We build survey aircraft for mapping firms that photograph towns, quarries and building sites from several sides at once. They need a heavy-lift coaxial octocopter with a five-lens mapping camera. One view looks straight down and four look out at 45°, all exposed together. The five view directions must stay fixed to each other from flight to flight, and no part of the aircraft may show in the pictures.

A crew of two brings it in a van, carries it through site doors and flies from rough ground, in dust and light rain. They set it up, take the camera off and charge both batteries without tools. Losing one motor or one battery must still leave a controlled landing.

The aircraft flies on two of the packs that our chargers already serve: 44.4 V, 15.5 Ah, 90 × 165 × 98 mm and 3.3 kg each. Pictures are copied off through a USB-C socket.

| Need | Target or limit |
|---|---|
| Yearly volume | 150 aircraft |
| Payload, camera included | 3 kg |
| Take-off mass with full payload | under 25 kg |
| Hovering time with full payload | at least 20 min |
| Peak thrust | at least 1.7 times take-off weight |
| Structural case | 35 kg gross lift, shared equally by the four rotor pairs |
| Plan size, propellers turning | within a square of 1.5 m |
| Width when packed, propellers on | at most 750 mm |
| Ground clearance under the camera | at least 100 mm |
| Protection | IP64 |

**Design reasoning**

**What the lift has to be**

I budget 20.25 kg with a 1.6 kg camera, so a full 3 kg payload makes 21.65 kg. Metal arms may add about 1.4 kg, so I size for 23 kg. Eight rotors then hover at 23 × 9.81 / 8 = 28 N each. The structural case is 35 × 9.81 / 4 = 86 N up at each rotor pair.

**Two forked arms**

Eight separate rotors of 546 mm in a ring would need a span of nearly 2 m. Coaxial pairs on four pods, 756 by 728 mm apart, sweep 1,302 by 1,274 mm.

A rigid frame would be about 994 mm wide over its booms, too wide for the door. Four straight folding arms would pass, but need four joints with leads through each. I choose two arms, each forking to a front and a rear pod, so there are only two joints. Folded 92° down, with the blades turned in line with the arms, the aircraft is about 660 mm wide.

**A joint that thrust closes**

The hinge pin lies 24.5 mm below the joint's middle, and the collar's upper edge 17.5 mm above it. Two pods make 172 N × 0.168 m = 29 N m, which presses the upper edges together and pulls on the pin with 29 / 0.042 = 690 N. In double shear the 6 mm pin sees about 12 MPa. The latch on top therefore holds only the arm's weight on the ground, roughly 150 N, against its 3 kN rating.

A released arm would drop. Two friction linings under 2 kN give 2 × 0.325 × 2,000 × 4.55 mm = 5.9 N m. Over 92° that absorbs about 9.5 J, against an estimated fall of 8.2 J. With friction at 0.3 it is only 8.8 J, so the arm must be weighed and the springs chosen to suit. The fittings are milled from 7075.

**Arms and spar**

A carbon laminate arm would be lighter, but a hollow fork needs a complex lay-up. I take one sand casting in A356, with cast walls from 3.3 mm and a core that leaves the cable way. Beside the elbow, 86 N × 0.31 m = 27 N m on about 2.1 cm³ gives 13 MPa, so stiffness governs rather than strength, and is still to be worked out. Machined seats take the bonded and doweled root fitting and tip inserts.

A 40 × 20 × 2 mm box spar in 6061 joins the shoulders. At the post screws it carries 172 N × 0.324 m = 56 N m. With the screw holes taken out, that is about 58 MPa.

**Motors and propellers**

A 27 inch propeller would hover on less power, but would pass the heading antenna on the elbow with only 13 mm to spare in plan. The 21.5 inch one leaves 83 mm.

It needs about 0.73 N m at 3,840 rpm for 25 N, so 0.82 N m at 28 N. The direct-drive outrunner is rated at 0.9 N m, which caps the hover near 25 kg. Its 1.6 N m peak gives about 25 × 1.6 / 0.73 = 55 N. Two 6901 bearings carry each shaft, and an 80 N wave washer keeps the upper rotor from lifting off its bearing at that peak.

The bases, bells, cups and pod barrels are turned from 6061. The barrels are vented to cool the speed controllers.

**Two packs, two places**

Side by side, the packs are 180 mm wide; end to end, 330 mm long. The hatch outline is 152 by 321 mm, so either way the fuselage would have to grow. One pack lies inside, behind the spar, and is charged there by its own plug. The other rides in a belly module that slides out 220 mm to the rear.

The camera slides onto the module's underside. An index plunger locks each slide and a thumb screw takes up its play. Each pack reaches the bus through its own switch and shunt, so one can carry on if the other trips.

**Legs out of the picture**

Fixed legs lose: a lowered skid stands only about 7° off a side lens's axis. The legs therefore swing 60° outward in flight, which puts the skid about 68° off axis. A bought worm actuator turns each leg and locks it. Standing at 23 kg puts 113 N × 0.145 m = 16 N m on each lock, against 60 N m, which leaves a factor of 3.7 for the shock of landing. Touching down on one leg leaves 1.8, and the shock has yet to be calculated.

Each leg also backs the folded arm. The arm's own stop acts only 11 mm below the pin, so leaning on the arm could bend the fittings, and a bent fitting may let the arm go in flight. A rest moulded on the leg therefore stands 0.5 mm from the arm's elbow, 248 mm below the pin, with the elbow's rubber plug as its pad. Even with the plug pressed flat, the fittings turn only 1.7 / 248 rad = 0.4°, an estimated 180 MPa in their 6 mm necks, well under the yield of 7075. The standing aircraft tips at 226 N × 0.232 m / 0.221 m = 237 N, which puts 237 N × 0.155 m = 37 N m on the leg, against the lock's 60 N m. In the van, where it can't tip, nothing may press on the arms; the cradle they need isn't in the model yet. The raised rest stays more than 50 mm under the open arm.

**Five fixed directions**

Five cores in a plastic shell would move with the shell. Instead all five screw to one bent 2.5 mm aluminium carrier. The four outer cores sit against upright flanges, so hole positions set the 45°, not a bend angle. Hood and bowl are covers. Four rubber dampers isolate the camera; there is no gimbal.

**Processes at 150 a year**

- Skins and legs are moulded in PA6-GF30, the battery case in PC-ABS and the camera shells in ASA. These thin shells need ribs, laps and bosses, and in return the ribs and bosses take draft.
- The cover, braces, tray and small housings are laser-sintered PA12, which needs no tool and allows undercuts.
- Plates and gaskets are laser-cut. Clevises and leg sleeves are milled from 7075.

Packs, controllers, motor kits, propellers, camera cores, lenses and latches are bought.

**Leads through the fold**

Each motor has one 5 mm lead from a 30 A fuse, through spar, fold and boom. The leads run 24.5 mm above the pin, so folding takes 24.5 × 1.61 rad = 39 mm. Loops inside the fuselage give that length. An O-ring seals the cable way.

**Building and servicing it**

The lower skin takes plate, posts, tray, boards and spar, then the upper skin is bonded on. Arms are completed with pods and motors before they are pinned. Legs, cover, belly battery and camera follow, and propellers go on last. A motor comes out with its cup after two tie screws from each side. Replacing the inner pack needs a hex key for its strap; charging it does not.

**Check against the brief**

- Volume, 150: the processes suit it; moulds not costed, which must be done before release.
- Payload, 3 kg: met in thrust. The motor's 0.82 against 0.9 N m leaves 9 % on an estimate, and the lower rotor needs more: to be measured, with a larger motor if it fails.
- Mass: not shown until weighed. It is 21.65 kg by budget; about 23 kg at worst leaves only 8 %. If it is over, the arms must be lightened.
- Hovering time: met by calculation. At 20.25 kg the draw is about 62 A; at 23 kg it is 62 × (23 / 20.25)^1.5 = 75 A, so 90 % of 31 Ah lasts 22 min. That is short for large areas, and is the price of the smaller propellers.
- Thrust: met by estimate, 8 × 55 / 226 = 1.9 times weight.
- Structural case: met in arm, pin and spar by the sums above, with 13 MPa against A356's 83 MPa as cast and 58 MPa against 6061's 240 MPa; the fold fittings, tip inserts, elbow opening and bonds are to be load-tested.
- Plan size: met, 1,302 by 1,274 mm.
- Packed width: met, about 660 mm.
- Ground clearance: met, 138 mm under the side lens guards.
- IP64: met by design for fuselage, arms and battery with the arms open, to be tested. Folded, the cable way needs a cover. The leg actuators have no stated rating and must be bought to IP64. Missed at the pods, which are vented and rely on varnish and potting, and at the camera, which is only splash-proof. Before release the pods' stators, lamp boards, plugs and bearings must be sealed one by one, and the camera must be closed and sealed, with another way out for its heat.
- One battery lost: met by calculation, 75 A against 120 A.
- One motor lost: to be tested. At 23 kg its pair and the one across the diagonal can each drop to 45 N, while the other two pairs rise to 68 N. The partner then runs at 1.3 N m and the raised pairs' motors at 1.0 N m, above their 0.9 N m rating, so the landing must follow soon; how long they bear it must be established first.
- Clear pictures and fixed directions: skids clear by geometry; the rest of the view and the alignment are to be tested.
- Exposed together: met by design, as one trigger board releases all five shutters; timing to be tested.
- Packs, USB-C, and set-up and camera removal without tools: met.
- Charging without tools: met for the inner pack, which takes the charger on its own plug. Missed for the belly module until a lead is added to the design, with an XT90 for the charger at one end and the fuselage's blind-mate plug at the other. The lead goes into the module before the charger, and leaves the charger first, so that its blades are never live in the open.

The model still lacks the van's cradle, the charging lead, the cable way's cover, the sealing of the pods and camera, and the camera's other way out for heat.

design.py (build123d, millimetres) builds the pieces and their assembly, and ends with product, the parts list, where each made piece names the folder of its shop programs. Part 1 of 4:

FILE: design.py
"""Coaxial octocopter with two batteries and a five-lens mapping camera. The nose points to -y; +x is the aircraft's left."""

import functools
import math
from bisect import bisect

from build123d import *


BOND = 0.15  # glue line

# Fuselage. Its heights count from the seam between the two skins, which the arms share.
SEAM_Z = 494
SKIN, HULL_WALL = 2.5, 2.2
SEAM_KNEE_Y, SEAM_DROOP = -60, 0.085  # the seam sinks toward the nose
HULL_LIP, HULL_LIP_H, HULL_LIP_PLAY = (1.15, 2.1), 2, 0.1  # the lower skin's lip lies in the upper one's rebate, so far inside the edge
HULL_GATE = 10  # at the tail the upper skin keeps its whole wall for the mould's gate
TAIL_DRAFT = 0.05
BELLY = -94
FLOOR = BELLY + SKIN
KEEL_W, KEEL_Y0, KEEL_Y1 = 130, -60, 160  # flat seat of the belly plate
HULL = [  # x, nose, tail, crest's y and z, keel's y and z, fullness of chin, brow, back and tail
    (0, -226, 243, -45, 30, 15, -101, 1.9, 2.1, 6, 6),
    (25, -215, 240, -45, 25, 15, -101, 1.85, 2.1, 6, 6),
    (50, -193, 224, -45, 18, 20, -99, 1.7, 2.3, 6, 5.5),
    (70, -174, 188, -40, 15, 20, -88, 1.6, 2.4, 5.5, 3.8),
    (90, -155, 126, -30, 15, 10, -60, 1.6, 2.4, 4, 2.6),
    (112, -134, 58, -25, 15, -10, -31, 1.8, 2.4, 3, 2.3),
    (140, -109, 18, -25, 15, -25, -20, 2.1, 2.6, 2.8, 2.4),
    (172, -81, 3, -27, 16, -28, -17, 2.4, 2.7, 2.8, 2.7),
    (204, -57, 0, -28, 17, -28, -17, 2.8, 2.9, 2.9, 2.8),
]
SHOULDER_X = HULL[-1][0]
HATCH = [(53, -116, 27), (78, -10, 260), (70, 125, 260), (48, 205, 36)]  # half the rim's outline: x, y, radius
SEAT_Z, SEAT_FALL = 29, 1.6  # the hatch's seat at y = 0, and its slope to the tail in degrees
HUMP_SKIRT, HUMP_NOSE_SKIRT = 44, 95  # widths over which the hump blends into the wings and the nose
RIM_W, RIM_T, LEDGE_W = 4.5, 2, 10
GASKET_W, GASKET_T, GASKET_SET = 3, 4, 2.4  # soft closed-cell EPDM foam, ASTM D1056 2A1: width, free and squeezed
COVER_LIFT = 1.3  # of its edge over the seat
LEDGE_SINK = GASKET_SET - COVER_LIFT
COVER_DOME = [(1, 0), (0.99, 1.6), (0.96, 3), (0.91, 4), (0.87, 5), (0.83, 7.5), (0.75, 10), (0.6, 12), (0.45, 13.2), (0.3, 14), (0.15, 14.45), (0.03, 14.6)]  # share of the outline, height
COVER_ROOM = [(0.91, -1), (0.86, 2), (0.8, 5.3), (0.73, 7.7), (0.6, 9.5), (0.45, 10.6), (0.3, 11.3), (0.15, 11.7), (0.03, 11.85)]
COVER_MID_Y = 40
COVER_RIDGE, COVER_EAVES = 0.009, (5, 2.4)  # for each millimetre from its ridge the crown loses this share of what stands above these heights, outside and inside
KNOB_Y, KNOB_Z, KNOB_D, KNOB_H, KNOB_L, KNOB_THREAD = 146, 39, 22, 9, 26.2, 10
COVER_SKIRT_T, COVER_SKIRT_PLAY = 3, 1.5  # the skirt's wall, and its gap to the opening
COVER_SKIRT = [(-110, -9), (-85, -9), (-30, -14), (0, -18), (110, -18), (150, -10)]  # y and lower edge
COVER_RIBS = [(-85, 3, -9), (-15, 3, -7), (55, 3, -4), (KNOB_Y, 6, -3)]  # across, over the leads: y, thickness and lower edge
KNOB_SEAL, KNOB_GROOVE = (8, 2), (7.6, 13, 1.5)  # O-ring; inside, outside and depth of its groove
STALK_Y, STALK_Z, STALK_SCREW_X, STALK_RAKE, STALK_H = 181, 7, 13, 38, 48
HEAD = [(-40, 4, 1.5, 2), (-34, 15, 4.5, 8), (-18, 24, 7, 13), (6, 27, 7, 13), (30, 28, 4.5, 7), (46, 27, 1.5, 1.5)]  # y, half width, above, below
COMPASS = (26, 30, 8)
NOSE_Z, NOSE_Y, NOSE_D, NOSE_BROW, PILOT_D, PILOT_BEZEL = -37, -216, 23, 4, 16, 19
WHIP_X, WHIP_Y, WHIP_Z, WHIP_L = 159, -17, 18.5, 217
SMA_D, SMA_PITCH, SMA_HOLE, SMA_FLATS, SMA_WALL, SMA_L, SMA_TAIL = 6.35, 0.706, 6.5, 8, 3, 11, 5  # SMA bulkhead jack, 1/4-36 UNS
BUTTON_Y, BUTTON_D = 189, 16
VENT_D, HULL_VENT = 12, (0, -47)  # M12 x 1.5 breather, in a window of the belly plate out of the rotors' wash
STATIC_X, STATIC_D, STATIC_L, STATIC_FLATS, STATIC_HEAD = -22, 6, 7, 10, 3.5  # M6 x 0.75 membrane port beside the power switch, which vents the barometer alone
STATIC_HOSE, NIPPLE_D, NIPPLE_BORE, NIPPLE_L, BAROMETER_Y = 3, 2, 1, 5, 13  # a silicone hose 3 x 1.5 joins its nipple to that in the flight controller's side
LEG_LEAD, LEG_LEAD_HOLE, LEG_LEAD_X, LEG_LEAD_Y = 3, 6, 56, 112  # through the keel to the legs' actuators
BRACE = [(50, -80), (123, -80), (184, -4), (179, -4), (121, -76), (50, -76)]  # ledge and strut under each shoulder: x, z
BRACE_Y0, BRACE_Y1, BRACE_SWEEP = -44, 30, 45

# Frame inside the fuselage
SPAR_Y, SPAR_W, SPAR_H, SPAR_T = -28, 40, 20, 2
SPAR_RIBS = (135, 172)
SPAR_WINDOW_X, SPAR_WINDOW, WINDOW_LINING = 92, (50, 12), 0.8
POST_X, POST_T, POST_PITCH, POST_TAP, POST_EYE, POST_EYE_Z = 54, 10, 22, 13, 22, 13
POST_H = -SPAR_H / 2 - FLOOR
PLATE_T, PLATE_W, PLATE_Y0, PLATE_Y1, PLATE_EAR_X = 5, 128, -70, 150, 84
PLATE_Z = BELLY - PLATE_T
PACK = (90, 165, 98)  # 12 cells in series, 15.5 Ah
PACK_LEAD, PACK_LEAD_Z = 5.4, 65.5  # 6 mm2; they leave the pack's rear end at this height
PACK_PLUG_Y = 70  # the inner pack's plug lies on top of it, under the cover
PACK_Y, TRAY_T, TRAY_WALL, TRAY_H = 85.5, 3.5, 2.5, 50
PAD, PAD_SET, PAD_YS = (60, 16, 3), 2, (30, 135)  # foam between each pack and what holds it
TRAY_SCREWS = [(x, y) for x in (-20, 20) for y in PAD_YS]
STRAP_W, STRAP_T, STRAP_REACH = 16, 6, 87.5
STRAP_Z = FLOOR + TRAY_T + PAD_SET + PACK[2]
XT90, XT30 = (20.9, 10, 32), (10.2, 5.2, 16)  # socket and plug
XT90_PINS, XT30_PINS = (10.9, 6.2), (5, 1.8)  # pitch and hole
BOARD_W, BOARD_L, BOARD_T, BOARD_Y, BOARD_Z = 94, 86, 2, -73, -70
BOARD_SCREWS = [(x, y) for x in (-27, 27) for y in (-23, 17)]
OUTLET_X, OUTLET_Y, OUTLET_PITCH = 40, -8, 9
BOARD_INLETS, SWITCH_PORT, PAYLOAD_OUTLET = [(-22, 35), (22, 35)], (40, 29), (-40, 29)
LEG_PORTS, CONTROLLER_PORTS = [(40, 20), (-40, 20)], (-6, 0, 6)
STANDOFF_H, SHELF_T = 25, 2
SHELF_Z = BOARD_Z + BOARD_T + STANDOFF_H
CONTROLLER, CONTROLLER_Y, GEL_H = (42, 58, 22), -4, 6
GEL_PADS = [(x, CONTROLLER_Y + y) for x in (-15, 15) for y in (-21, 21)]
MODULE, MODULE_X, MODULE_Y, MODULE_PITCH = (26, 44, 14), 15, -68, 30
CONTACT, CONTACT_Y, CONTACT_PITCH, CONTACT_FLANGE, CONTACT_H = (30, 20), -21, 46, (54, 26, 6), 8
CONTACT_NOSE, CONTACT_BOSS, CONTACT_PLAY = (7, 7.8), 2, 0.2  # the nose hangs under the plate, and its contacts point to the rear out of a boss
CONTACT_BLADE, BLADE_X, CONTACT_PIN, PIN_XS, CONTACT_L = (7.5, 1.6), 8, 1, (-2.2, 0, 2.2), 9  # plus and minus; the payload's supply, shutter and event
CONTACT_SEAL, CONTACT_SEAL_T, CONTACT_SEAL_SET = 2.4, 4, 2.8  # closed-cell foam round the boss: width, free and squeezed
SOCKET_L, SOCKET_EARS, SOCKET_TAIL = 14, (38, 10, 1.5), 5  # the battery's half: the ears that it seats on, and how far it reaches below the roof
SOCKET_LEDGE = 3  # it is bonded under the channel's floor
SLACK = [(0, -38), (-10, -16), (-10, 15), (16, 15), (36, 0)]  # run and height of the loop that gives a motor lead the 39 mm which the fold takes
COAX_SLACK = [(16, 0), (16, -34), (32, -34), (32, 0)]  # and that of a heading antenna's lead, which gives 56

# Arm fold
FOLD_X, FOLD_Z, FOLD_RANGE = 210, -24.5, 92
COLLAR_W, COLLAR_H, COLLAR_R = 58, 35, 16
COLLAR_T = FOLD_X - SHOULDER_X
SPIGOT_W, SPIGOT_H = SPAR_W - 2 * SPAR_T - 2 * BOND, SPAR_H - 2 * SPAR_T - 2 * BOND
SHOULDER_SPIGOT, ARM_SPIGOT, CABLE_WAY = 36, 42, (28, 10)
ARM_SOCKET = (38, 22, 8)  # width, height and corners of the arm's seat on its fitting
ROOT_DOWEL, ROOT_DOWELS, ROOT_DOWEL_Z = (5, 10), (14, 32), -15.6  # from below, so far along the spigot
DOWEL_PRESS, DOWEL_PLAY = 0.03, 0.05
KNUCKLE_R, KNUCKLE_W, KNUCKLE_GAP, KNUCKLE_PLAY, FOLD_PIN = 6, 40, 20, 0.05, 6
STOP_LEVER, FOLD_WEB, FOLD_HEEL = 11, 14, 12  # the folded arm's heel meets the web behind the shoulder's knuckles so far below the pin; their reach from the joint's face
HEEL_ROOM = 9  # for the cutter, between spigot and heel
LINING, KEYED_WASHER, SPRING_PACK = (12, 1), 2, (12.5, 4.35)  # the hinge's brake: 2 kN on two linings hold 6 N m, which takes up the arm's fall of 8.2 J
PIN_HEAD, PIN_END, PIN_FLATS, CROSS_PIN = 2.5, 16.5, 5, (2.5, 16)  # the pin turns with the arm, and the keyed washer with the pin
FOLD_SEAL, FOLD_CORD, FOLD_GROOVE = (36, 18), 1.5, (2, 1.15)  # an O-ring 28 x 1.5 lies oval round the cable way
TOOTH_W, TOOTH_H = 10, 4
LATCH_LUG = (8, 3)  # on the shoulder fitting, under the lever: the latch's base butts on it, so that no screw takes the pull
ARM_LATCH, LEG_LATCH, LATCH_SCREWS = (38, 12, 7), (52, 18, 12), (8, 19)  # reach, width, height

# Pods
POD_X, POD_Y, POD_Z, BOOM_Z = 378, 364, 16, 12
FRONT_BOOM, REAR_BOOM = 60, -71  # headings at which the left booms leave their pods
BARREL_D, BARREL_BORE, BARREL_H = 85, 74, 52
BARREL_RINGS, BARREL_RING = (-20, 0, 20), (2, 0.6)  # grooves under, between and over the rows of vents: width and depth
BARREL_KEY, BARREL_FLAT, BARREL_WINDOW = 28, 39.5, 28  # seats for the boom's screws and the panel
VENT_W, VENT_H, VENT_PITCH, VENT_COUNT, VENT_Z = 3, 13, 6, 6, 10
CUP_D, CUP_H, CUP_T, TIE_R, AIR_R, AIR_D = 80, 21, 4, 33, 31, 7
CUP_BORE, CUP_WELL, CUP_LEDGE = 74, 53, 4  # round the motor's base the floor is thicker by a ledge, which joins it to the rim and bears the tie screws
TIE_ANGLES, TIE_TAPS, AIR_ANGLES = (45, 225), (135, 315), (-20, 0, 20, 160, 180, 200)
TIP_D, TIP_X, TIP_SPIGOT, TIP_L, TIP_BORE, TIP_PITCH = 38, 56, 22.7, 40, 16, 20
TIP_DOWEL, TIP_DOWELS = (3, 6), (10, 30)  # from below; they set the rotors' axis upright
MOTOR_LEAD, MOTOR_LEAD_PITCH = 5, 6.4  # in the sealing bush
PANEL_W, PANEL_H, PANEL_T, PANEL_FACE = 35, 86, 8.5, 21
PANEL_SCREWS = [(x, y) for x in (-12.5, 12.5) for y in (-21, 21)]
LAMP, LAMP_Y, LAMP_BOARD, LAMP_PITCH, LAMP_SEAT = (13, 29, 2), -8, (17, 43, 1), 36, 3.3
LAMP_LEADS = [(3, -6), (-3, -6)]  # plus and minus
ESC, ESC_PITCH, ESC_PLUG_X = (28, 52, 10), 62, -14

ARM_WALL, ARM_NECK_WALL, ARM_STOCK = 3.3, 4.3, 2
ARM_EDGE_WALL = 1.15  # the wall is so much thicker along the stem's two edges
ARM_RAMP = (262, 335)  # the arm's widest line climbs to the booms' height between these
ARM_X = FOLD_X + COLLAR_T
STEM = [  # run, front edge x and y, rear edge x and y, top, bottom, fullness
    (0, 216, -56, 216, 0, 17, -17, 2.9),
    (50, 268, -50, 262, 10, 19, -15, 2.9),
    (100, 325, -30, 303, 29, 22, -9, 2.9),
    (150, 378, -18, 346, 54, 24.5, -5, 2.9),
    (185, 417, -21, 378, 84, 26, -2, 3),
    (210, 442, -39, 397, 118, 26, 0.5, 3.1),
    (228, 458, -68, 409, 150, 25, 3, 3.2),
    (245, 473, -105, 426, 178, 22, 5, 3.2),
]
BOOM = [  # y, x, half width, top, bottom
    (-225, 454, 16, 27, 0), (-178, 471, 18, 28, 1), (-130, 477, 20, 29, 1), (-70, 472, 20, 29.5, 1), (0, 460, 20, 30, 0), (80, 446, 18, 29, -1),
    (160, 432, 16, 28, -1.5)
]
BOOM_TIP_R = 14
FORK_WINDOW, FORK_WINDOW_R = [(356, 31), (419, 25), (404, 73)], 5
ELBOW_X, ELBOW_Y, ELBOW_Z, ELBOW_D = 458, -1, 34, 33
ELBOW_PORT, ELBOW_PORT_Z, ELBOW_SEAT = 20, -2, 12  # the opening underneath, through which the leads are drawn and the jack is fitted

# Motors
BELL_D, RING_Z0, RING_Z1, RING_T = 58, 8, 33, 1.2
STATOR_D, STATOR_BORE, STATOR_Z, STATOR_H, SLOTS, POLES, AIR_GAP = 52, 28, 10, 16, 24, 28, 0.3
BASE_D, BASE_T, BASE_PILOT, BASE_PILOT_H, BASE_STEP, BASE_H, BASE_BORE, BASE_SCREW_R = 50, 6, 30, 2, 32, 29, 21, 20
BASE_ANGLES = (45, 135, 225, 315)
PHASE_WIRE, LEAD_X, LEAD_PITCH, LEAD_D = 2.4, 21.5, 4.5, 3  # the phase wires, 16 AWG, come down beside the speed controller
SHAFT_D, BEARING_D, BEARING_W, BEARING_Z, BEARING_PRESS = 12, 24, 6, 1, 0.02  # 6901 in an N7 seat, with retaining compound; the seat stays tight to 90 C
SHAFT_END, SHAFT_HEAD, SHAFT_HEAD_H, SHAFT_BORE, SHAFT_PRESS = -2.5, 15, 2, 6, 0.04
JOURNAL = 11.98  # it slides through both inner rings; the wave washer preloads them, and retaining compound keeps them from creeping
WAVE_H, CLIP_T, CLIP_GROOVE = 0.9, 1, 11.5  # DIN 471 12 x 1
BELL_TOP, HUB_D, HUB_Z, BELL_WINDOW_R, BELL_WINDOW = 37, 30, 40, 21, (13, 8)
PROP_PILOT, PROP_HUB, PROP_SCREW_R, PROP_PLATE = 10, 7, 11, 2
BLADE = [  # radius, leading and trailing edge, thickness, pitch angle, rise
    (10, 11, -11, 6, 0, 0), (28, 13, -14, 5.5, 7, 0.5), (50, 22, -23, 5, 17, 2), (80, 25, -33, 4.5, 17, 3), (120, 24, -33, 3.8, 13, 3),
    (170, 19, -27, 3, 10, 3), (220, 14, -20, 2.4, 8, 3), (262, 11, -15, 1.8, 7, 3), (273, 5, -12, 1.2, 7, 3)]
PROP_ANGLES = (140, 92, 116, 97, 139, 78, 44, 133)

# Landing gear: the left leg; places from its hinge
HINGE_X, HINGE_Y, HINGE_Z, LEG_RANGE, SLEEVE_LEAN = 87, 12, 376, 60, 29
SKID_X, SKID_Z, SKID_D, SKID_L, SKID_BORE = 145, -363, 16, 492, 13
FOOT_D, FOOT_L, RING_D, RING_L, CAP_D, CAP_L, CAP_END, CAP_BAND = 21, 88, 23, 10, 26, 28, 6, 9
LEG = [  # z, inner and outer x, half depth
    (-363, 139, 151, 34), (-345, 138, 151, 20), (-320, 134, 150, 14), (-286, 125, 146, 14), (-236, 108, 137, 15), (-176, 82, 121, 16), (-116, 49, 96, 18),
    (-65, 19, 69, 19), (-35, 2, 50, 19)
]
LEG_WALL, LEG_RIBS, LEG_DRAFT = 3.5, (-110, -170, -230), 0.015
LEG_LIP, LEG_LIP_H, LEG_LIP_Z = (1.8, 3.3), 2.5, (-335, -105)  # one half's lip lies in the other's rebate, so far inside the edge
LEG_REST, LEG_REST_ROOT = [(134.7, -168), (135.6, -142)], [(92.5, -112), (122, -188)]  # x, z: its face stands 0.5 mm from the folded arm's elbow plug
LEG_REST_REACH, LEG_REST_WEB = 13, 3  # of its face and its web, to each side of the leg's seam
SLEEVE_W, SLEEVE_DEPTH, SLEEVE_L, SLEEVE_NECK, TONGUE_W = 38, 36, 65, 24.5, 24
TANG, TANG_R, TANG_PLAY = (26, 24, 38), 5.5, 0.15
SLEEVE_EYES, SLEEVE_EYE_D, SLEEVE_SLOT = [(-4, -36), (-4, -53)], 9, (20, 5)
LEG_JOURNALS, LEG_HEX, LEG_PLAY = (10, 12), 10, 0.04  # of the actuator's shaft, front and rear
BUSH_L, BUSH_WALL, BUSH_RIM = 7, 1, 4  # flanged bushes ISO 3547, 10 x 12 and 12 x 14, in H7 seats: length, wall and flange's thickness, flange's reach beyond the bore
ACTUATOR, ACTUATOR_H, ACTUATOR_LEAN = [(-9.5, 4, 4), (3, 18, 4), (34, 16, 10)], 19.5, -115  # half the outline of its gearbox, behind the rear cheek
ACTUATOR_SCREWS, ACTUATOR_MOTOR = [(7.5, -13), (7.5, 13)], (21, 25, 46)  # the motor's place, diameter and length
STOP_AT, STOP_D, STOP_L = (-21.5, -12), 5, 40  # in the sleeve's own directions
CHEEK_T, CHEEK_GAP = 6, TONGUE_W + 2 * BUSH_WALL + 0.2
CLEVIS_X0, CLEVIS_X1, CLEVIS_L, CLEVIS_T = -32, PLATE_EAR_X - HINGE_X, 62, 6
CLEVIS_TOP = SEAM_Z + PLATE_Z - HINGE_Z
CLEVIS_SCREWS = [(x, y) for x in (-26, -9) for y in (-25, 25)]

# Belly battery: heights from its underside
CASE_W, CASE_L, CASE_H, CASE_Y, CASE_Z, CASE_WALL = 104, 196, 105.5, 8, 281.3, 2.5
CASE_TAIL = 5  # further room behind the pack, in which its leads turn
CASE_SEAM, CASE_DRAFT, CASE_CHIN = 34, 0.7, 8
CASE_LIP, CASE_LIP_H = 1.15, 2  # the base's lip lies in the shell's rebate
PORT_X, PORT_Z, PORT_D, PORT_DEPTH, CASE_VENT_X = -35, 20, 16.2, 11, 35  # for the payload's M12 socket and a breather
PLUG_SEAT, PLUG_TURN, PLUG_ARM, PAYLOAD_LEAD, SLEEVE_D = -4.5, 26, 29, 4, 7  # the angled plug, its lead, and the lead's sleeve in the hood
GROOVE_W, GROOVE_DEPTH, GROOVE_PITCH = 15, 6, 25
CASE_WING = [(0, 58, -86, 79), (CASE_SEAM, 76, -80, 70), (CASE_SEAM + 3, 75.5, -79.5, 69.5), (48, 49, -89, 85)]  # z, reach, front and rear of its edge
CASE_PANELS = [[(-84, 40), (-83, 101), (-73, 101), (-72, 66), (-61, 52), (-60, 40)], [(-55, 40), (-54, 58), (-43, 72), (-42, 101), (69, 101), (70, 40)]]  # y, z; their slot opens upward
RAIL_X, RAIL_W, RAIL_H, RAIL_LIP, RAIL_T, RAIL_L, RAIL_Y, RAIL_PITCH = 28.3, 16, 7.7, 6, 3.5, 156, 10, 62
SLIDE_T, PAN_H, SLIDE_SCREWS = 4, 4, [(x, y) for x in (-22, 22) for y in (-62, 64)]
SLIDE_WINDOW, SLIDE_WINDOW_Y, SHOE_PLAY, GUIDE_PLAY, SHOE_LIFT = (40, 50), 25, 0.5, 0.25, 0.3
PLUNGER_X, PLUNGER_Y, PLUNGER_D, PLUNGER_THREAD, PLUNGER_PIN, PLUNGER_TRAVEL = 16, 121, 10, 17, 5, 5  # M10 x 1
LOCK_D, CASE_TRAVEL = PLUNGER_PIN + 0.5, 220
CLAMP_X, CLAMP_D, CLAMP_PITCH, CLAMP_L, CLAMP_HEAD = 12, 5, 0.8, 12, 20  # a thumb screw beside the plunger cocks the upper plate in its guide, and takes up the play
SHOE_T, SHOE_TAIL, SHOE_SEAT = 5, 15, 1  # the lower plate's screw goes in from below, and clamps the shoe's tail to it; its head lies in a seat, as a second lock

# Camera: heights from the seam of its shells
CAMERA_Y, CAMERA_Z, CAMERA_WALL, CAMERA_STRETCH = -30, 233, 2.5, 18
BOWL = [(-76, 54, 34), (-64, 64, 40), (-6, 122, 46), (0, 122.1, 46.1)]  # z, reach and half width of the four lens faces
DECK_T, LOBE_TOP, LOBE_R, LOBE_W = 4, 29, 90, 36
LENS_D, LENS_L, LENS_THREAD, LENS_GLASS, SIDE_LENS_Z, END_LENS_Z = 58, 39, 42, 44, -41, -28
LENS_NECK, LENS_FRONT, LENS_SEAT, LENS_SCREW_IN, LENS_ROOM = 54, 64, 4, 6, 1  # the neck passes through the bowl, and seats on its core so far inside
GUARD_D, GUARD_T, GUARD_H, GUARD_POST, GUARD_FOOT = 74, 3, 4, 9, (62, 2)  # a hoop on two posts round each oblique lens
GRILLE, GRILLE_PITCH, GRILLE_COUNT, GRILLE_Z = (2, 12), 4.5, 5, -24  # slots in the bowl's four corner faces, as seen from below
DATA_PORT, DATA_D, DATA_L = (84, -58), 16, 16
CORE, CORE_SIDE_TAPS, CORE_BACK_TAPS, CORE_TAP = (48, 48, 26), (18, -4), [(-17, -17), (17, 17)], 7
CARRIER_T, CARRIER_HUB, CARRIER_EYE, CARRIER_LUG = 2.5, 42, 34, 8  # it is bent to a radius of its thickness
CARRIER_FLANGES = [(52, 88, -49, 72, -33), (84, 116, -36, 103, -23)]  # side and end: from, to, foot, and the cut corner
USB_HUB, USB_HUB_X, USB_HUB_PITCH, CORE_LEAD = (26, 44, 7), 52, 52, 2.5
SHELL_SCREWS = [(a * x, b * y) for x, y in ((104, 56), (55, 117)) for a in (-1, 1) for b in (-1, 1)]
DAMPERS, DAMPER_D, DAMPER_H = [(x, y) for x in (-58, 58) for y in (-62, 62)], 24, 22
TRIGGER, TRIGGER_Z, TRIGGER_PITCH = (60, 60, 1.6), 18, 50
TRIGGER_PORTS, TRIGGER_INLET = [(21, 0), (0, 20), (-21, 0), (0, -20), (-9, -9)], -15


# Drawing aids

UP = (Align.CENTER, Align.CENTER, Align.MIN)
DOWN = (Align.CENTER, Align.CENTER, Align.MAX)


def polar(radius, angle, z=0):
    return Vector(radius * math.cos(math.radians(angle)), radius * math.sin(math.radians(angle)), z)


def turned(point, angle):
    return tuple(Vector(*point).rotate(Axis.Z, angle))[:2]


def outline(corners, plane=Plane.XY):
    """A face through corners (u, v) or (u, v, radius)."""
    if sum(a[0] * b[1] - b[0] * a[1] for a, b in zip(corners, corners[1:] + corners[:1])) < 0:
        corners = corners[::-1]
    face = Face(Wire.make_polygon([c[:2] for c in corners]))
    for u, v, *radius in corners:
        if radius and radius[0]:
            face = face.fillet_2d(radius[0], [face.vertices().sort_by_distance((u, v, 0))[0]])
    return plane * face


def oblong(x0, x1, y0, y1, radius=0, plane=Plane.XY):
    return outline([(x0, y0, radius), (x1, y0, radius), (x1, y1, radius), (x0, y1, radius)], plane)


def both_sides(half):
    return half + [(-x, *rest) for x, *rest in half[::-1]]


def profile(points):
    """The half section of a round piece, from (diameter, z)."""
    return outline([(d / 2, *rest) for d, *rest in points], Plane.XZ)


def between(rows, at):
    """The row at a place, on curves through the given rows that never overshoot them."""
    k = min(max(bisect([r[0] for r in rows], at) - 1, 0), len(rows) - 2)
    rate = lambda i: [(v - u) / (rows[i + 1][0] - rows[i][0]) for u, v in zip(rows[i], rows[i + 1])]
    slope = lambda i: [2 * p * q / (p + q) if p * q > 0 else 0 for p, q in zip(rate(max(i - 1, 0)), rate(min(i, len(rows) - 2)))]
    h = rows[k + 1][0] - rows[k][0]
    t = (at - rows[k][0]) / h
    return [
        (1 + 2 * t) * (1 - t) ** 2 * a + t * (1 - t) ** 2 * h * p + t * t * (3 - 2 * t) * b + t * t * (t - 1) * h * q
        for a, b, p, q in zip(rows[k], rows[k + 1], slope(k), slope(k + 1))
    ]


def steps(start, end, count):
    return [start + (end - start) * k / count for k in range(count + 1)]


def oval(front, top, rear, bottom, fullness, count=6):
    """Points round a section from its lowest one, through four extremes. Fullness 2 makes a quarter an ellipse, 6 nearly square."""
    points = []
    for k, (side, pole, n) in enumerate(zip((front, front, rear, rear), (bottom, top, top, bottom), fullness)):
        arc = []
        for way in (polar(1, angle) for angle in steps(0, 90, count)):
            way *= (abs(way.X) ** n + abs(way.Y) ** n) ** (-1 / n)
            arc.append((pole[0] + (side[0] - pole[0]) * way.X, side[1] + (pole[1] - side[1]) * way.Y))
        points += (arc if k % 2 else arc[::-1])[:-1]
    return points


def skin(ring, stations):
    """A smooth solid through the sections ring(station)."""
    rings = [ring(station) for station in stations]
    return Solid.make_loft([Wire([Edge.make_spline(points, periodic=True, parameters=list(range(len(points) + 1)))]) for points in rings])


def round_piece(outside, inside=None):
    """A body of revolution from its outside and its bore, each a list of (diameter, z) with z rising."""
    with BuildPart() as piece:
        revolve(profile(outside + (inside or [(0, outside[0][1]), (0, outside[-1][1])])[::-1]), Axis.Z)
    return piece.part


def tube(outside, bore, z0, z1):
    return round_piece([(outside, z0), (outside, z1)], [(bore, z0), (bore, z1)])


# Sizes that follow from the others

HULL_ROWS = [(-x, *rest) for x, *rest in HULL[:0:-1]] + HULL
POST_SCREWS = [(x, SPAR_Y + y) for x in (POST_X, -POST_X) for y in (-POST_PITCH / 2, POST_PITCH / 2)]
RAIL_SCREWS = [((RAIL_W + RAIL_LIP) / 2, y) for y in (-RAIL_PITCH, 0, RAIL_PITCH)]
PLATE_LOCK = (-PLUNGER_X, CASE_Y + PLUNGER_Y)
PLATE_TAPS = TRAY_SCREWS + [(side * (RAIL_X + x), RAIL_Y + y) for side in (1, -1) for x, y in RAIL_SCREWS]
PLATE_TAPS += [(side * (HINGE_X + x), HINGE_Y + y) for side in (1, -1) for x, y in CLEVIS_SCREWS]
CONTACT_SCREWS = [(x, CONTACT_Y) for x in (-CONTACT_PITCH / 2, CONTACT_PITCH / 2)]
NOSE_FACE = CONTACT_Y - CONTACT[1] / 2 + CONTACT_NOSE[0]
SOCKET_FACE, FORK = NOSE_FACE + CONTACT_SEAL_SET - CASE_Y, CONTACT[0] / 2 + 0.8  # on the battery
LEG_LEADS = [(side * LEG_LEAD_X, LEG_LEAD_Y) for side in (1, -1)]
BOARD_OUTLETS = [(side * OUTLET_X, OUTLET_Y - n * OUTLET_PITCH) for side in (1, -1) for n in range(4)]
MODULE_SCREWS = [(x, MODULE_Y + y) for x in (MODULE_X, -MODULE_X) for y in (-MODULE_PITCH / 2, MODULE_PITCH / 2)]
BAROMETER = Location((-CONTROLLER[0] / 2, BAROMETER_Y, CONTROLLER[2] / 2), (0, -90, 0))  # the foot of its nipple, on the flight controller
ARM_PIVOT = FOLD_X + COLLAR_T - ARM_LATCH[0]
FOLD_STOP = round(KNUCKLE_R / math.sin(math.radians(FOLD_RANGE)) - STOP_LEVER / math.tan(math.radians(FOLD_RANGE)), 2)
PIN_GRIP = KNUCKLE_W + 2 * LINING[1]
ARM_LATCH_FOOT, LEG_LATCH_FOOT = SHOULDER_X - ARM_PIVOT, 34
LEG_PIVOT = SLEEVE_L + COLLAR_T - LEG_LATCH[0]
PODS = [(-POD_X, -POD_Y, 180 - FRONT_BOOM), (POD_X, -POD_Y, FRONT_BOOM), (POD_X, POD_Y, REAR_BOOM), (-POD_X, POD_Y, 180 - REAR_BOOM)]
BOOM_ENDS = [Location((x, y, BOOM_Z), (0, 0, heading)) * Pos(TIP_X, 0, 0) for x, y, heading in PODS[1:3]]
BOOM_TIPS = [(end * Pos(run, 0, 0)).position for end in BOOM_ENDS for run in (-10, 20, 46)]
BOOM_ROWS = sorted(BOOM + [(p.Y, p.X, BOOM_TIP_R, BOOM_Z + BOOM_TIP_R, BOOM_Z - BOOM_TIP_R) for p in BOOM_TIPS])
TIP_START, TIP_HOLE, TIP_SEAT = 37, TIP_X - 4.5, TIP_SPIGOT + 2 * BOND
TIP_PINS = [(end * Pos(run, 0, -BOOM_TIP_R)).position for end in BOOM_ENDS for run in TIP_DOWELS]
ROOT_PINS = [Vector(ARM_X + run, SPAR_Y, ROOT_DOWEL_Z) for run in ROOT_DOWELS]
LEAD_HOLES = [(LEAD_X, y) for y in (-LEAD_PITCH, 0, LEAD_PITCH)]
CUP_HOLES = [(3.4, [tuple(polar(TIE_R, a))[:2] for a in TIE_ANGLES]), (AIR_D, [tuple(polar(AIR_R, a))[:2] for a in AIR_ANGLES]), (LEAD_D, LEAD_HOLES)]
CUP_TAPS = [(3, [tuple(polar(TIE_R, a))[:2] for a in TIE_TAPS]), (2.5, [(0, -ESC_PITCH / 2), (0, ESC_PITCH / 2)])]
PANEL_GRIP = 3.5
LAMP_SCREWS = [(0, -LAMP_PITCH / 2), (0, LAMP_PITCH / 2)]
BELL_BOSS = 15.6  # bears on the bearing's inner ring alone
PROP_SCREWS = [turned((PROP_SCREW_R, 0), a) for a in (0, 90, 180, 270)]
CLEVIS_W = CHEEK_GAP + 2 * CHEEK_T
BUSH_SEATS = [d + 2 * BUSH_WALL for d in LEG_JOURNALS]
ACTUATOR_TAPS = [turned(place, ACTUATOR_LEAN) for place in ACTUATOR_SCREWS]
STOP_HOLE = turned(STOP_AT, SLEEVE_LEAN)
CHEEK = [(CLEVIS_X0, CLEVIS_TOP), (CLEVIS_X0, 8, 6), (-18, -30, 6), (22.5, -15.5, 6), (CLEVIS_X1 + 6, CLEVIS_TOP, 3)]
STOP_UP, STOP_RUN = turned(STOP_AT, -LEG_RANGE), math.hypot(*STOP_AT)
HEEL = [turned((run, -STOP_D / 2), math.degrees(math.atan2(STOP_UP[1], STOP_UP[0]))) for run in (13, STOP_RUN + 3)]
TONGUE = [
    (-SLEEVE_W / 2, -SLEEVE_NECK), (SLEEVE_W / 2, -SLEEVE_NECK), (SLEEVE_W / 2, -8, 8), (6, 11, 10), (-8, 11, 6), (-18, 21, 2), (*HEEL[1], 1), (*HEEL[0], 6.5),
    (-SLEEVE_W / 2, -7, 3)
]
SLEEVE_SLOT_AT, LEG_LATCH_SCREWS = (7.5, -45), (14, 30)
SLIDE_FRONT = RAIL_Y - CASE_Y - RAIL_L / 2
CASE_PACK_Y = GROOVE_DEPTH + CASE_WALL + 1.2 + (PACK[1] - CASE_L) / 2
CASE_BACK = CASE_L / 2 + CASE_TAIL
PAYLOAD_PORT, CAMERA_PORT = (PORT_X, CASE_BACK - (CASE_SEAM - PORT_Z) * math.tan(math.radians(CASE_DRAFT)), PORT_Z), (-30, 130, 12)
CASE_VENT = (CASE_VENT_X, *PAYLOAD_PORT[1:])
HUB_SCREWS = [(USB_HUB_X, y) for y in (-USB_HUB_PITCH / 2, USB_HUB_PITCH / 2)]
TRIGGER_SCREWS = [(x, y) for x in (-TRIGGER_PITCH / 2, TRIGGER_PITCH / 2) for y in (-TRIGGER_PITCH / 2, TRIGGER_PITCH / 2)]
FACET = BOWL[2][1] - BOWL[2][0]  # the lens faces lean at 45 degrees
LENSES = [
    Rot(0, 0, angle) * Location((FACET + stretch + z, 0, z), (0, 135, 0))
    for angle, stretch, z in ((0, 0, SIDE_LENS_Z), (90, CAMERA_STRETCH, END_LENS_Z), (180, 0, SIDE_LENS_Z), (270, CAMERA_STRETCH, END_LENS_Z))
]
LENSES += [Location((0, 0, -CARRIER_T - CORE[2] - LENS_SEAT), (180, 0, 0))]
CORE_SEATS = [lens * Location((0, 0, -LENS_SEAT), (180, 0, 0)) for lens in LENSES]
CORE_TAPS = [  # the mouths of a core's tapped holes, in one side and in its back
    [Location((x, -CORE[1] / 2, CORE[2] / 2), (90, 0, 0)) for x in CORE_SIDE_TAPS], [Pos(x, y, CORE[2]) for x, y in CORE_BACK_TAPS]
]
CORE_SCREWS = [seat * tap * Pos(0, 0, CARRIER_T) for k, seat in enumerate(CORE_SEATS) for tap in CORE_TAPS[k == 4]]


# Fuselage

SEAT = Location((0, 0, SEAT_Z), (-SEAT_FALL, 0, 0))


def seam_height(y):
    return SEAM_DROOP * min(y - SEAM_KNEE_Y, 0)


@functools.cache
def hatch(inset=0):
    edge = outline(both_sides(HATCH)).outer_wire()
    return Face(edge.offset_2d(-inset) if inset else edge)


@functools.cache
def hatch_points(inset, count):
    edge = hatch(inset).outer_wire()
    return [edge @ (k / count) for k in range(count)]


def hump(x, y):
    """1 under the hatch, falling smoothly to 0 on the wings and the nose."""
    inset = 22
    gap, near = min((math.hypot(p.X - x, p.Y - y), (p.X, p.Y)) for p in hatch_points(inset, 240))
    if math.hypot(x, y - COVER_MID_Y) < math.hypot(near[0], near[1] - COVER_MID_Y):
        return 1
    skirt = HUMP_SKIRT + (HUMP_NOSE_SKIRT - HUMP_SKIRT) * (max(near[1] - y, 0) / gap) ** 2
    share = min(max(gap - inset + 7, 0) / skirt, 1)
    return 1 - share * share * (3 - 2 * share)


def hull_ring(x, wall=0, count=14):
    """With a wall: the section that lies so much further out, drawn in by as much all round."""
    beside = x + wall * math.tanh(x / 10)
    _, nose, tail, crest_y, crest, keel_y, keel, *fullness = between(HULL_ROWS, beside)
    points = []
    for k, (y, z) in enumerate(
        oval((nose + wall, seam_height(nose + wall)), (crest_y, crest - wall), (tail - wall, 0), (keel_y, keel + wall), fullness, count)
    ):
        if count < k < 3 * count:
            low = seam_height(nose + wall) if y < crest_y else 0
            z += (z - low) / (crest - wall - low) * (SEAT_Z + 5 - y * math.tan(math.radians(SEAT_FALL)) - crest) * hump(beside, y)
        if k >= 3 * count:
            y += TAIL_DRAFT * z * (y - keel_y) / (tail - keel_y)
        points.append(Vector(x, y, z))
    return points


@functools.cache
def hull(wall=0):
    end = SHOULDER_X - max(wall, 0)
    return skin(lambda x: hull_ring(x, wall), steps(-end, end, 40))


def keel(wall):
    return Solid.extrude_taper(
        oblong(wall - KEEL_W / 2, KEEL_W / 2 - wall, KEEL_Y0 + wall, KEEL_Y1 - wall, 20 - wall, Plane.XY.offset(BELLY + wall)), (0, 0, 34), -4
    )


def ledge_step(wall):
    """Inside the rim the ledge steps down to take the gasket"""
    top, bottom = hatch(RIM_W - wall), Pos(0, 0, -LEDGE_SINK) * hatch(RIM_W - wall + 0.1)
    return SEAT * Pos(0, 0, -wall) * Solid.make_loft([top.outer_wire(), bottom.outer_wire()])


def under_fuselage_seam():
    """All that lies below the seam, which is the moulds' parting too."""
    with BuildPart() as below:
        extrude(outline([(-320, seam_height(-320)), (SEAM_KNEE_Y, 0), (320, 0), (320, -200), (-320, -200)], Plane.YZ), 320, both=True)
    return below.part


@functools.cache
def fuselage_outside():
    with BuildPart() as outside:
        add(hull())
        split(bisect_by=Plane.XY.offset(BELLY))
        split(bisect_by=Plane(SEAT), keep=Keep.BOTTOM)
        add(ledge_step(0), mode=Mode.SUBTRACT)
        add(keel(0))
        for side in (1, -1):
            extrude(Pos(side * (ARM_PIVOT + 9), SPAR_Y, COLLAR_H / 2 - 3) * oblong(-15.5, 15.5, -9, 9), 3, taper=15)  # pad for the latch
            with Locations((side * WHIP_X, WHIP_Y, WHIP_Z)):
                Cone(12, 7.5, 7, align=DOWN)
    return outside.part


@functools.cache
def fuselage_room():
    """The room inside both skins, with its ribs, bosses and openings"""
    with BuildPart() as room:
        add(hull(HULL_WALL))
        split(bisect_by=Plane.XY.offset(FLOOR))
        split(bisect_by=Plane(SEAT).offset(-SKIN), keep=Keep.BOTTOM)
        add(ledge_step(SKIN), mode=Mode.SUBTRACT)
        add(keel(SKIN))
        for side in (1, -1):
            for x in SPAR_RIBS:
                extrude(oblong(side * x - 0.8, side * x + 0.8, SPAR_Y - 36, SPAR_Y + 60), 26, both=True, taper=-0.8, mode=Mode.SUBTRACT)
            with Locations(*[(side * (ARM_PIVOT + x), SPAR_Y, SPAR_H / 2 + BOND) for x in LATCH_SCREWS]):
                Cone(3.9, 4, 5.5, align=UP, mode=Mode.SUBTRACT)
            with Locations((side * WHIP_X, WHIP_Y, SPAR_H / 2 + BOND)):
                Cone(6.6, 6.8, 8, align=UP, mode=Mode.SUBTRACT)
            with BuildSketch(Plane((side * WHIP_X, WHIP_Y, WHIP_Z - SMA_WALL))):  # keeps the aerial's jack from turning
                RegularPolygon(SMA_FLATS / 2 + 0.1, 6, major_radius=False)
            extrude(amount=-7, taper=-1)
        for x, y in BOARD_SCREWS:
            with Locations((x, BOARD_Y + y, BOARD_Z)):
                Cone(4.1, 3.8, 24, align=DOWN, mode=Mode.SUBTRACT)
                Cone(1.7, 1.9, 21.2 if y > 0 else 11.5, align=DOWN)
                Cylinder(2, 5.5, align=DOWN)
        for side in (1, -1):
            extrude(oblong(side * 120, side * (SHOULDER_X + 8), SPAR_Y - SPAR_W / 2 - 0.3, SPAR_Y + SPAR_W / 2 + 0.3), SPAR_H / 2 + 0.1, both=True, taper=1)
        extrude(SEAT * Pos(0, 0, -LEDGE_SINK - SKIN - 1) * hatch(LEDGE_W), LEDGE_SINK + SKIN + 5, (0, 0, 1))
        with Locations(*[(x, y, BELLY) for x, y in POST_SCREWS + TRAY_SCREWS]):
            Cylinder(2.25, 8)
        for d, places in (
            (BUTTON_D + 0.2, [(0, BUTTON_Y)]), (VENT_D + 0.2, [HULL_VENT]), (STATIC_D + 0.2, [(STATIC_X, BUTTON_Y)]), (LEG_LEAD_HOLE, LEG_LEADS),
            (3.4, CONTACT_SCREWS)
        ):
            with Locations(*[(x, y, BELLY) for x, y in places]):
                Cylinder(d / 2, 8)
        with Locations((0, CONTACT_Y, BELLY)):
            Box(CONTACT[0] + 1, CONTACT[1] + 1, 8)
    return room.part


def upper_skin_holes():
    """Seats of the heat-set inserts and the aerials' jacks"""
    with BuildPart() as holes:
        with Locations(*[(side * (ARM_PIVOT + x), SPAR_Y, COLLAR_H / 2) for x in LATCH_SCREWS for side in (1, -1)]):
            Cylinder(2, 12.4)
        with Locations(*[(side * WHIP_X, WHIP_Y, WHIP_Z) for side in (1, -1)]):
            Cylinder(SMA_HOLE / 2, 2 * SMA_WALL + 2)
    return holes.part


def nose_hole():
    return Solid.make_cylinder(NOSE_D / 2 + 0.1, 120, Plane((0, NOSE_Y + 30, NOSE_Z), z_dir=(0, -1, 0)))


@functools.cache
def fuselage_shell():
    return fuselage_outside() - fuselage_room()


def hull_lap(near, far, play):
    """Strips on the seam, along its front and its rear edge, from near to far inside them."""
    end = SHOULDER_X - HULL_WALL - 1 + play
    with BuildPart() as lap:
        for edge, inward in ((1, 1), (2, -1)):
            line = lambda wall: [(x, between(HULL_ROWS, x + wall * math.tanh(x / 10))[edge] + inward * wall, -20) for x in steps(-end, end, 40)]
            a, b = (Edge.make_spline(line(wall), parameters=list(range(41))) for wall in (near - play, far))
            extrude(Face(Wire([a, b, Edge.make_line(a @ 0, b @ 0), Edge.make_line(a @ 1, b @ 1)])), 30, (0, 0, 1))
        with Locations((0, HULL[0][2])):
            Box(HULL_GATE - 2 * play, 20, 50, mode=Mode.SUBTRACT)
        add(Pos(0, 0, HULL_LIP_H + play) * under_fuselage_seam(), mode=Mode.INTERSECT)
        add(under_fuselage_seam(), mode=Mode.SUBTRACT)
    return lap.part


def hull_lip():
    return hull_lap(*HULL_LIP, 0)


def hull_rebate():
    return hull_lap(HULL_LIP[0], HULL_WALL + 1, HULL_LIP_PLAY)


def make_upper_skin():
    with BuildPart() as upper:
        add(fuselage_shell())
        add(under_fuselage_seam(), mode=Mode.SUBTRACT)
        add(hull_rebate(), mode=Mode.SUBTRACT)
        add(upper_skin_holes(), mode=Mode.SUBTRACT)
    return upper.part


def make_lower_skin():
    with BuildPart() as lower:
        add(fuselage_shell())
        add(under_fuselage_seam(), mode=Mode.INTERSECT)
        add(hull_lip())
        add(nose_hole(), mode=Mode.SUBTRACT)
    return lower.part


@functools.cache
def make_left_brace():
    with BuildPart() as brace:
        extrude(outline(BRACE, Plane.XZ), 120, both=True)
        root, corner, top = (p[0] for p in BRACE[:3])
        extrude(
            outline([(root, BRACE_Y0 - BRACE_SWEEP), (corner - 3, BRACE_Y0), (top, BRACE_Y0), (top, -8), (corner, BRACE_Y1), (root, BRACE_Y1 + 20)]), 120,
            both=True, mode=Mode.INTERSECT
        )
        add(hull(-BOND), mode=Mode.SUBTRACT)
        add(keel(-BOND), mode=Mode.SUBTRACT)
    return brace.part.solids().sort_by(SortBy.VOLUME)[-1]


def make_right_brace():
    return mirror(make_left_brace(), Plane.YZ)


def make_nose_boss():
    """Its brow runs forward to the overhanging skin, and closes the hole above the camera."""
    with BuildPart() as boss:
        add(tube(NOSE_D, PILOT_BEZEL + 0.6, -2, NOSE_D / 2))
        split(bisect_by=Plane((0, NOSE_BROW, 0), z_dir=(0, 1, -1)))
        add(round_piece([(NOSE_D, -24), (NOSE_D, 0, 1.5)], [(PILOT_D + 0.2, -24), (PILOT_D + 0.2, 0)]))
    return boss.part


def make_hatch_rim():
    with BuildPart() as rim:
        extrude(hatch(), RIM_T, (0, 0, 1))
        extrude(hatch(RIM_W), RIM_T, (0, 0, 1), mode=Mode.SUBTRACT)
    return rim.part


def make_hatch_gasket():
    with BuildPart() as gasket:
        extrude(hatch(LEDGE_W - GASKET_W), GASKET_T, (0, 0, 1))
        extrude(hatch(LEDGE_W), GASKET_T, (0, 0, 1), mode=Mode.SUBTRACT)
    return gasket.part


def dome(rows, eaves):
    """The crown falls away to both sides from a ridge along its middle; the little top is flat."""
    middle, top = Vector(0, COVER_MID_Y), rows[-1][0]
    plan = lambda share: [middle + (p - middle) * share for p in hatch_points(RIM_W + 0.4, 60)]
    fall = lambda share, high, x: max(high - eaves, 0) * COVER_RIDGE * abs(x) * (1 - top / share)
    ring = lambda row: [p + Vector(0, 0, COVER_LIFT + row[1] - fall(*row, p.X)) for p in plan(row[0])]
    return skin(ring, [between([(k, *row) for k, row in enumerate(rows)], at)[1:] for at in steps(0, len(rows) - 1, 2 * len(rows) - 2)])

def make_cover():
    knob = SEAT.inverse() * Location((0, KNOB_Y, KNOB_Z))
    front, hook, skirt = HATCH[0][1] + LEDGE_W, -LEDGE_SINK - SKIN - 0.1, LEDGE_W + COVER_SKIRT_PLAY
    with BuildPart() as ribs:  # a skirt and cross ribs keep the edge down on its gasket between tongue and knob
        extrude(outline([*COVER_SKIRT, (COVER_SKIRT[-1][0], 20), (COVER_SKIRT[0][0], 20)], Plane.YZ), 80, both=True)
        extrude(hatch(skirt + COVER_SKIRT_T), 30, both=True, mode=Mode.SUBTRACT)
        for y, thick, low in COVER_RIBS:
            extrude(oblong(-80, 80, y - thick / 2, y + thick / 2, 0, Plane.XY.offset(low)), 30)
        extrude(hatch(skirt), 30, both=True, mode=Mode.INTERSECT)
        add(Pos(0, 0, -1) * dome([(1, -20), *COVER_DOME[1:]], COVER_EAVES[0]), mode=Mode.INTERSECT)
    with BuildPart() as cover:
        add(dome(COVER_DOME, COVER_EAVES[0]))
        add(dome(COVER_ROOM, COVER_EAVES[1]), mode=Mode.SUBTRACT)
        add(ribs.part)
        extrude(oblong(-23, 23, STALK_Y - 10, STALK_Y + 10, 8, Plane.XY.offset(COVER_LIFT)), STALK_Z - COVER_LIFT)
        with Locations((0, STALK_Y, STALK_Z)):
            Box(44, 22, 10, align=UP, mode=Mode.SUBTRACT)
            Hole(3)
            with Locations((-STALK_SCREW_X, 0), (STALK_SCREW_X, 0)):
                Hole(1.6)
        with Locations(knob):
            Cylinder(KNOB_D / 2 + 1, 7, align=DOWN)
            Cylinder(6, KNOB_Z - STRAP_Z - STRAP_T, align=DOWN)
            Hole(2.75)
            add(tube(KNOB_GROOVE[1], KNOB_GROOVE[0], -KNOB_GROOVE[2], 0), mode=Mode.SUBTRACT)
        extrude(  # the tongue hooks under the ledge
            outline(
                [(front + 3, 3), (front + 9, 3), (front + 9, hook - 3), (front - 4, hook - 3), (front - 4, hook - 1), (front - 2, hook), (front + 3, hook)],
                Plane.YZ
            ),
            14, both=True
        )
    return cover.part


KNOB_SECTION = [
    [
        (4, -KNOB_L), (5, 0.5 - KNOB_L), (5, 0), (KNOB_D - 1, 0), (KNOB_D, 0.5), (KNOB_D, KNOB_H - 4), (KNOB_D - 4, KNOB_H - 3), (KNOB_D - 4, KNOB_H - 1),
        (KNOB_D - 6, KNOB_H)
    ]
]


def make_cover_knob():
    """A knurled M5 thumb screw."""
    return round_piece(*KNOB_SECTION)


def head_ring(y):
    _, half, above, below = between(HEAD, y)
    return [Vector(x, y, z) for x, z in oval((-half, 0), (0, above), (half, 0), (0, -below), (2.2, 2.6, 2.6, 2.2))]


def antenna_head():
    with BuildPart() as head:
        add(skin(head_ring, [-40, -38, -34, -27, -18, -6, 6, 18, 30, 39, 46]))
        with Locations((0, 0, -2)):
            Box(COMPASS[0] + 0.4, COMPASS[1] + 0.4, COMPASS[2] + 2, mode=Mode.SUBTRACT)
    return head.part


def make_antenna_stalk():
    top = Vector(0, STALK_RAKE, STALK_H)
    with BuildPart() as stalk:
        with Locations(top):
            add(antenna_head().split(Plane.XY, Keep.BOTTOM))
        for share, half_x, half_y in ((0.03, 8, 9.5), (0.4, 7, 11), (0.82, 6.5, 11)):
            with BuildSketch(Plane(top * share)):
                Ellipse(half_x, half_y)
        loft()
        extrude(oblong(-21, 21, -9, 9, 8), 8.5, taper=22)
        with BuildSketch(Plane.XY.offset(-1)):
            Circle(3)
        with BuildSketch(Plane(top * 0.9)):
            Circle(3)
        loft(mode=Mode.SUBTRACT)
        with Locations((-STALK_SCREW_X, 0), (STALK_SCREW_X, 0)):
            Cylinder(1.15, 7.7, align=UP, mode=Mode.SUBTRACT)
    return stalk.part


def make_antenna_cap():
    with BuildPart() as cap:
        add(antenna_head())
        split(bisect_by=Plane.XY)
    return cap.part


# Frame and avionics shelf


def make_spar():
    with BuildPart() as spar:
        with BuildSketch(Plane.YZ):
            Rectangle(SPAR_W, SPAR_H)
            Rectangle(SPAR_W - 2 * SPAR_T, SPAR_H - 2 * SPAR_T, mode=Mode.SUBTRACT)
        extrude(amount=SHOULDER_X, both=True)
        with BuildSketch(Plane.XZ):
            with Locations((-SPAR_WINDOW_X, 0), (SPAR_WINDOW_X, 0)):
                SlotOverall(*SPAR_WINDOW)
        extrude(amount=SPAR_W, mode=Mode.SUBTRACT)
        with Locations(*[(x, y - SPAR_Y, SPAR_H / 2) for x, y in POST_SCREWS]):
            CounterBoreHole(2.25, 4, SPAR_H / 2)
        with Locations(*[(side * WHIP_X, WHIP_Y - SPAR_Y, SPAR_H / 2) for side in (1, -1)]):
            Hole(3, SPAR_H / 2)
    return spar.part


def make_spar_post():
    with BuildPart() as post:
        Box(POST_T, SPAR_W, POST_H)
        with Locations(Plane.YZ):
            with GridLocations(0, 2 * POST_EYE_Z, 1, 2):
                Cylinder(POST_EYE / 2, POST_T, mode=Mode.SUBTRACT)
        for way in (1, -1):
            with Locations(Plane((0, 0, way * POST_H / 2), x_dir=(1, 0, 0), z_dir=(0, 0, way))):
                with GridLocations(0, POST_PITCH, 1, 2):
                    Hole(2, POST_TAP)
    return post.part


def belly_plate_blank():
    half, ear = PLATE_W / 2, CLEVIS_L / 2
    with BuildSketch() as blank:
        add(
            outline(
                both_sides(
                    [
                        (half - 16, PLATE_Y0, 6), (half, PLATE_Y0 + 22, 6), (half, HINGE_Y - ear - 8, 5), (PLATE_EAR_X, HINGE_Y - ear, 3),
                        (PLATE_EAR_X, HINGE_Y + ear, 3), (half - 14, HINGE_Y + ear + 24, 10), (half - 14, PLATE_Y1, 14)
                    ]
                )
            )
        )
        with Locations((0, CONTACT_Y)):
            RectangleRounded(CONTACT[0] + 1, CONTACT[1] + 1, 1, mode=Mode.SUBTRACT)
        with Locations((0, 72)):
            RectangleRounded(56, 62, 10, mode=Mode.SUBTRACT)
        with Locations(HULL_VENT):
            RectangleRounded(56, 20, 8, mode=Mode.SUBTRACT)
    return blank.sketch


def make_belly_plate():
    with BuildPart() as plate:
        extrude(belly_plate_blank(), PLATE_T, (0, 0, 1))
        with Locations(*[Location((x, y, 0), (180, 0, 0)) for x, y in POST_SCREWS]):
            CounterSinkHole(2.25, 4.5, counter_sink_angle=90)
        with Locations(*[Location((x, y, 0), (180, 0, 0)) for x, y in CONTACT_SCREWS]):
            CounterSinkHole(1.7, 3.4, counter_sink_angle=90)
        for d, places in ((4, PLATE_TAPS), (LOCK_D, [PLATE_LOCK])):
            with Locations(*[(x, y, PLATE_T) for x, y in places]):
                Hole(d / 2)
    return plate.part


def rail_section(plane):
    return outline([(0, -RAIL_H), (RAIL_W, -RAIL_H), (RAIL_W, 0), (RAIL_LIP, 0), (RAIL_LIP, RAIL_T - RAIL_H), (0, RAIL_T - RAIL_H)], plane)


def make_battery_rail():
    with BuildPart() as rail:
        extrude(rail_section(Plane.XZ), RAIL_L / 2, both=True)
        with Locations(*[Location((*p, -RAIL_H), (180, 0, 0)) for p in RAIL_SCREWS]):
            CounterSinkHole(2.25, 4.5, counter_sink_angle=90)
    return rail.part


def make_battery_tray():
    wide, long, high = PACK[0] / 2 + 0.4, PACK[1] / 2 + 0.4, STRAP_Z - FLOOR
    with BuildPart() as tray:
        extrude(oblong(-wide - TRAY_WALL, wide + TRAY_WALL, -long - TRAY_WALL, long + TRAY_WALL, 5), TRAY_H)
        extrude(oblong(-wide, wide, -long, long, 2.5, Plane.XY.offset(TRAY_T)), TRAY_H, mode=Mode.SUBTRACT)
        with Locations(Plane.YZ * Pos(0, 27)):
            with GridLocations(50, 0, 3, 1):
                Cylinder(15, 120, mode=Mode.SUBTRACT)
        for way in (1, -1):  # the end bulkheads carry the strap
            extrude(oblong(-STRAP_W / 2 - 2, STRAP_W / 2 + 2, way * long, way * (STRAP_REACH + 5), 1), high, (0, 0, 1))
        with Locations((0, -STRAP_REACH, high), (0, STRAP_REACH, high)):
            Hole(2, 8)
        with Locations(*[(x, y - PACK_Y, TRAY_T) for x, y in TRAY_SCREWS]):
            CounterSinkHole(2.25, 4.5, counter_sink_angle=90)
    return tray.part


def make_battery_strap():
    with BuildPart() as strap:
        extrude(oblong(-STRAP_W / 2, STRAP_W / 2, -STRAP_REACH - 5.5, STRAP_REACH + 5.5, 4), STRAP_T)
        with Locations((0, -STRAP_REACH, STRAP_T), (0, STRAP_REACH, STRAP_T)):
            Hole(1.7)
        with Locations((0, KNOB_Y - PACK_Y, STRAP_T)):
            Hole(2.5)
    return strap.part


def make_avionics_shelf():
    with BuildPart() as shelf:
        extrude(oblong(-32, 32, MODULE_Y - 23, 26, 5), SHELF_T)
        with Locations(*[(x, y, SHELF_T) for x, y in BOARD_SCREWS]):
            Hole(1.7)
        with Locations(*[(x, y, SHELF_T) for x, y in MODULE_SCREWS]):
            Hole(1.4)
        with Locations((0, CONTROLLER_Y, SHELF_T)):
            Hole(14)  # the controller's three leads hang clear of its edge
    return shelf.part


def circuit_board(size, holes, d):
    with BuildPart() as board:
        extrude(oblong(-size[0] / 2, size[0] / 2, -size[1] / 2, size[1] / 2, 3), size[2])
        with Locations(*[(x, y, size[2]) for x, y in holes]):
            Hole(d / 2)
    return board.part


def make_power_board():
    with BuildPart() as board:
        add(circuit_board((BOARD_W, BOARD_L, BOARD_T), BOARD_SCREWS, 3.2))
        for places, (pitch, hole) in ((BOARD_INLETS, XT90_PINS), (BOARD_OUTLETS, XT30_PINS)):
            with Locations(*[(x, y, BOARD_T) for x, y in places]):
                with GridLocations(pitch, 0, 2, 1):
                    Hole(hole / 2)
    return board.part


def make_lamp_board():
    return circuit_board(LAMP_BOARD, LAMP_SCREWS, 2.4)


def make_trigger_board():
    return circuit_board(TRIGGER, TRIGGER_SCREWS, 3.2)


# Arm fold. Both fittings have their origin in the middle of the joint's face, and their spigots toward -x


def fold_fitting(section, spigot, knuckles, tooth):
    (wide, high), reach = ((TOOTH_W, TOOTH_H), FOLD_HEEL) if tooth else (LATCH_LUG, FOLD_WEB)
    low, under = FOLD_Z - KNUCKLE_R, -COLLAR_H / 2
    top = min(under - 0.5, -section[1] / 2 - HEEL_ROOM)
    with BuildPart() as fitting:
        with BuildSketch(Plane.YZ):
            RectangleRounded(COLLAR_W, COLLAR_H, COLLAR_R)
            with Locations((0, COLLAR_H / 2)):
                RectangleRounded(wide, 2 * high, 1)
        extrude(amount=-COLLAR_T)
        with BuildSketch(Plane.YZ.offset(-COLLAR_T)):
            RectangleRounded(*section)
        extrude(amount=-spigot)
        chamfer(fitting.faces().sort_by(Axis.X)[0].edges(), 0.5)
        if not tooth:
            web = [(KNUCKLE_W / 2, top), (KNUCKLE_W / 2, low), (KNUCKLE_GAP / 2, FOLD_Z - STOP_LEVER)]
            extrude(outline(both_sides(web), Plane.YZ.offset(-FOLD_WEB)), FOLD_WEB - FOLD_STOP, (1, 0, 0))
        side = [(-reach, low), (0, low), (0, under + 2), (-COLLAR_T, under + 2), (-COLLAR_T, top), (-reach, top)]
        for y0, y1 in knuckles:
            extrude(outline(side, Plane.XZ.offset(-y1)), y1 - y0)
            with Locations(Location((0, (y0 + y1) / 2, FOLD_Z), (90, 0, 0))):
                Cylinder(KNUCKLE_R, y1 - y0)
        with Locations(Location((0, 0, FOLD_Z), (90, 0, 0))):
            Cylinder(FOLD_PIN / 2, COLLAR_W, mode=Mode.SUBTRACT)
        with BuildSketch(Plane.YZ):
            SlotOverall(*CABLE_WAY)
        extrude(amount=-COLLAR_T - spigot, mode=Mode.SUBTRACT)
        if not tooth:
            with BuildSketch(Plane.YZ):
                SlotOverall(*[size + FOLD_GROOVE[0] for size in FOLD_SEAL])
                SlotOverall(*[size - FOLD_GROOVE[0] for size in FOLD_SEAL], mode=Mode.SUBTRACT)
            extrude(amount=-FOLD_GROOVE[1], mode=Mode.SUBTRACT)
        else:
            with Locations(*[(-COLLAR_T - run, 0, 0) for run in ROOT_DOWELS]):
                Cylinder((ROOT_DOWEL[0] + DOWEL_PLAY) / 2, COLLAR_H / 2, align=DOWN, mode=Mode.SUBTRACT)
            with Locations(Location((0, 0, FOLD_Z), (0, 90, 0))):
                Hole(CROSS_PIN[0] / 2)
    return fitting.part


SHOULDER_KNUCKLES = [(-KNUCKLE_W / 2, -KNUCKLE_GAP / 2), (KNUCKLE_GAP / 2, KNUCKLE_W / 2)]
ARM_KNUCKLES = [(KNUCKLE_PLAY - KNUCKLE_GAP / 2, KNUCKLE_GAP / 2 - KNUCKLE_PLAY)]


def make_shoulder_fitting():
    return fold_fitting((SPIGOT_W, SPIGOT_H, 2), SHOULDER_SPIGOT, SHOULDER_KNUCKLES, False)
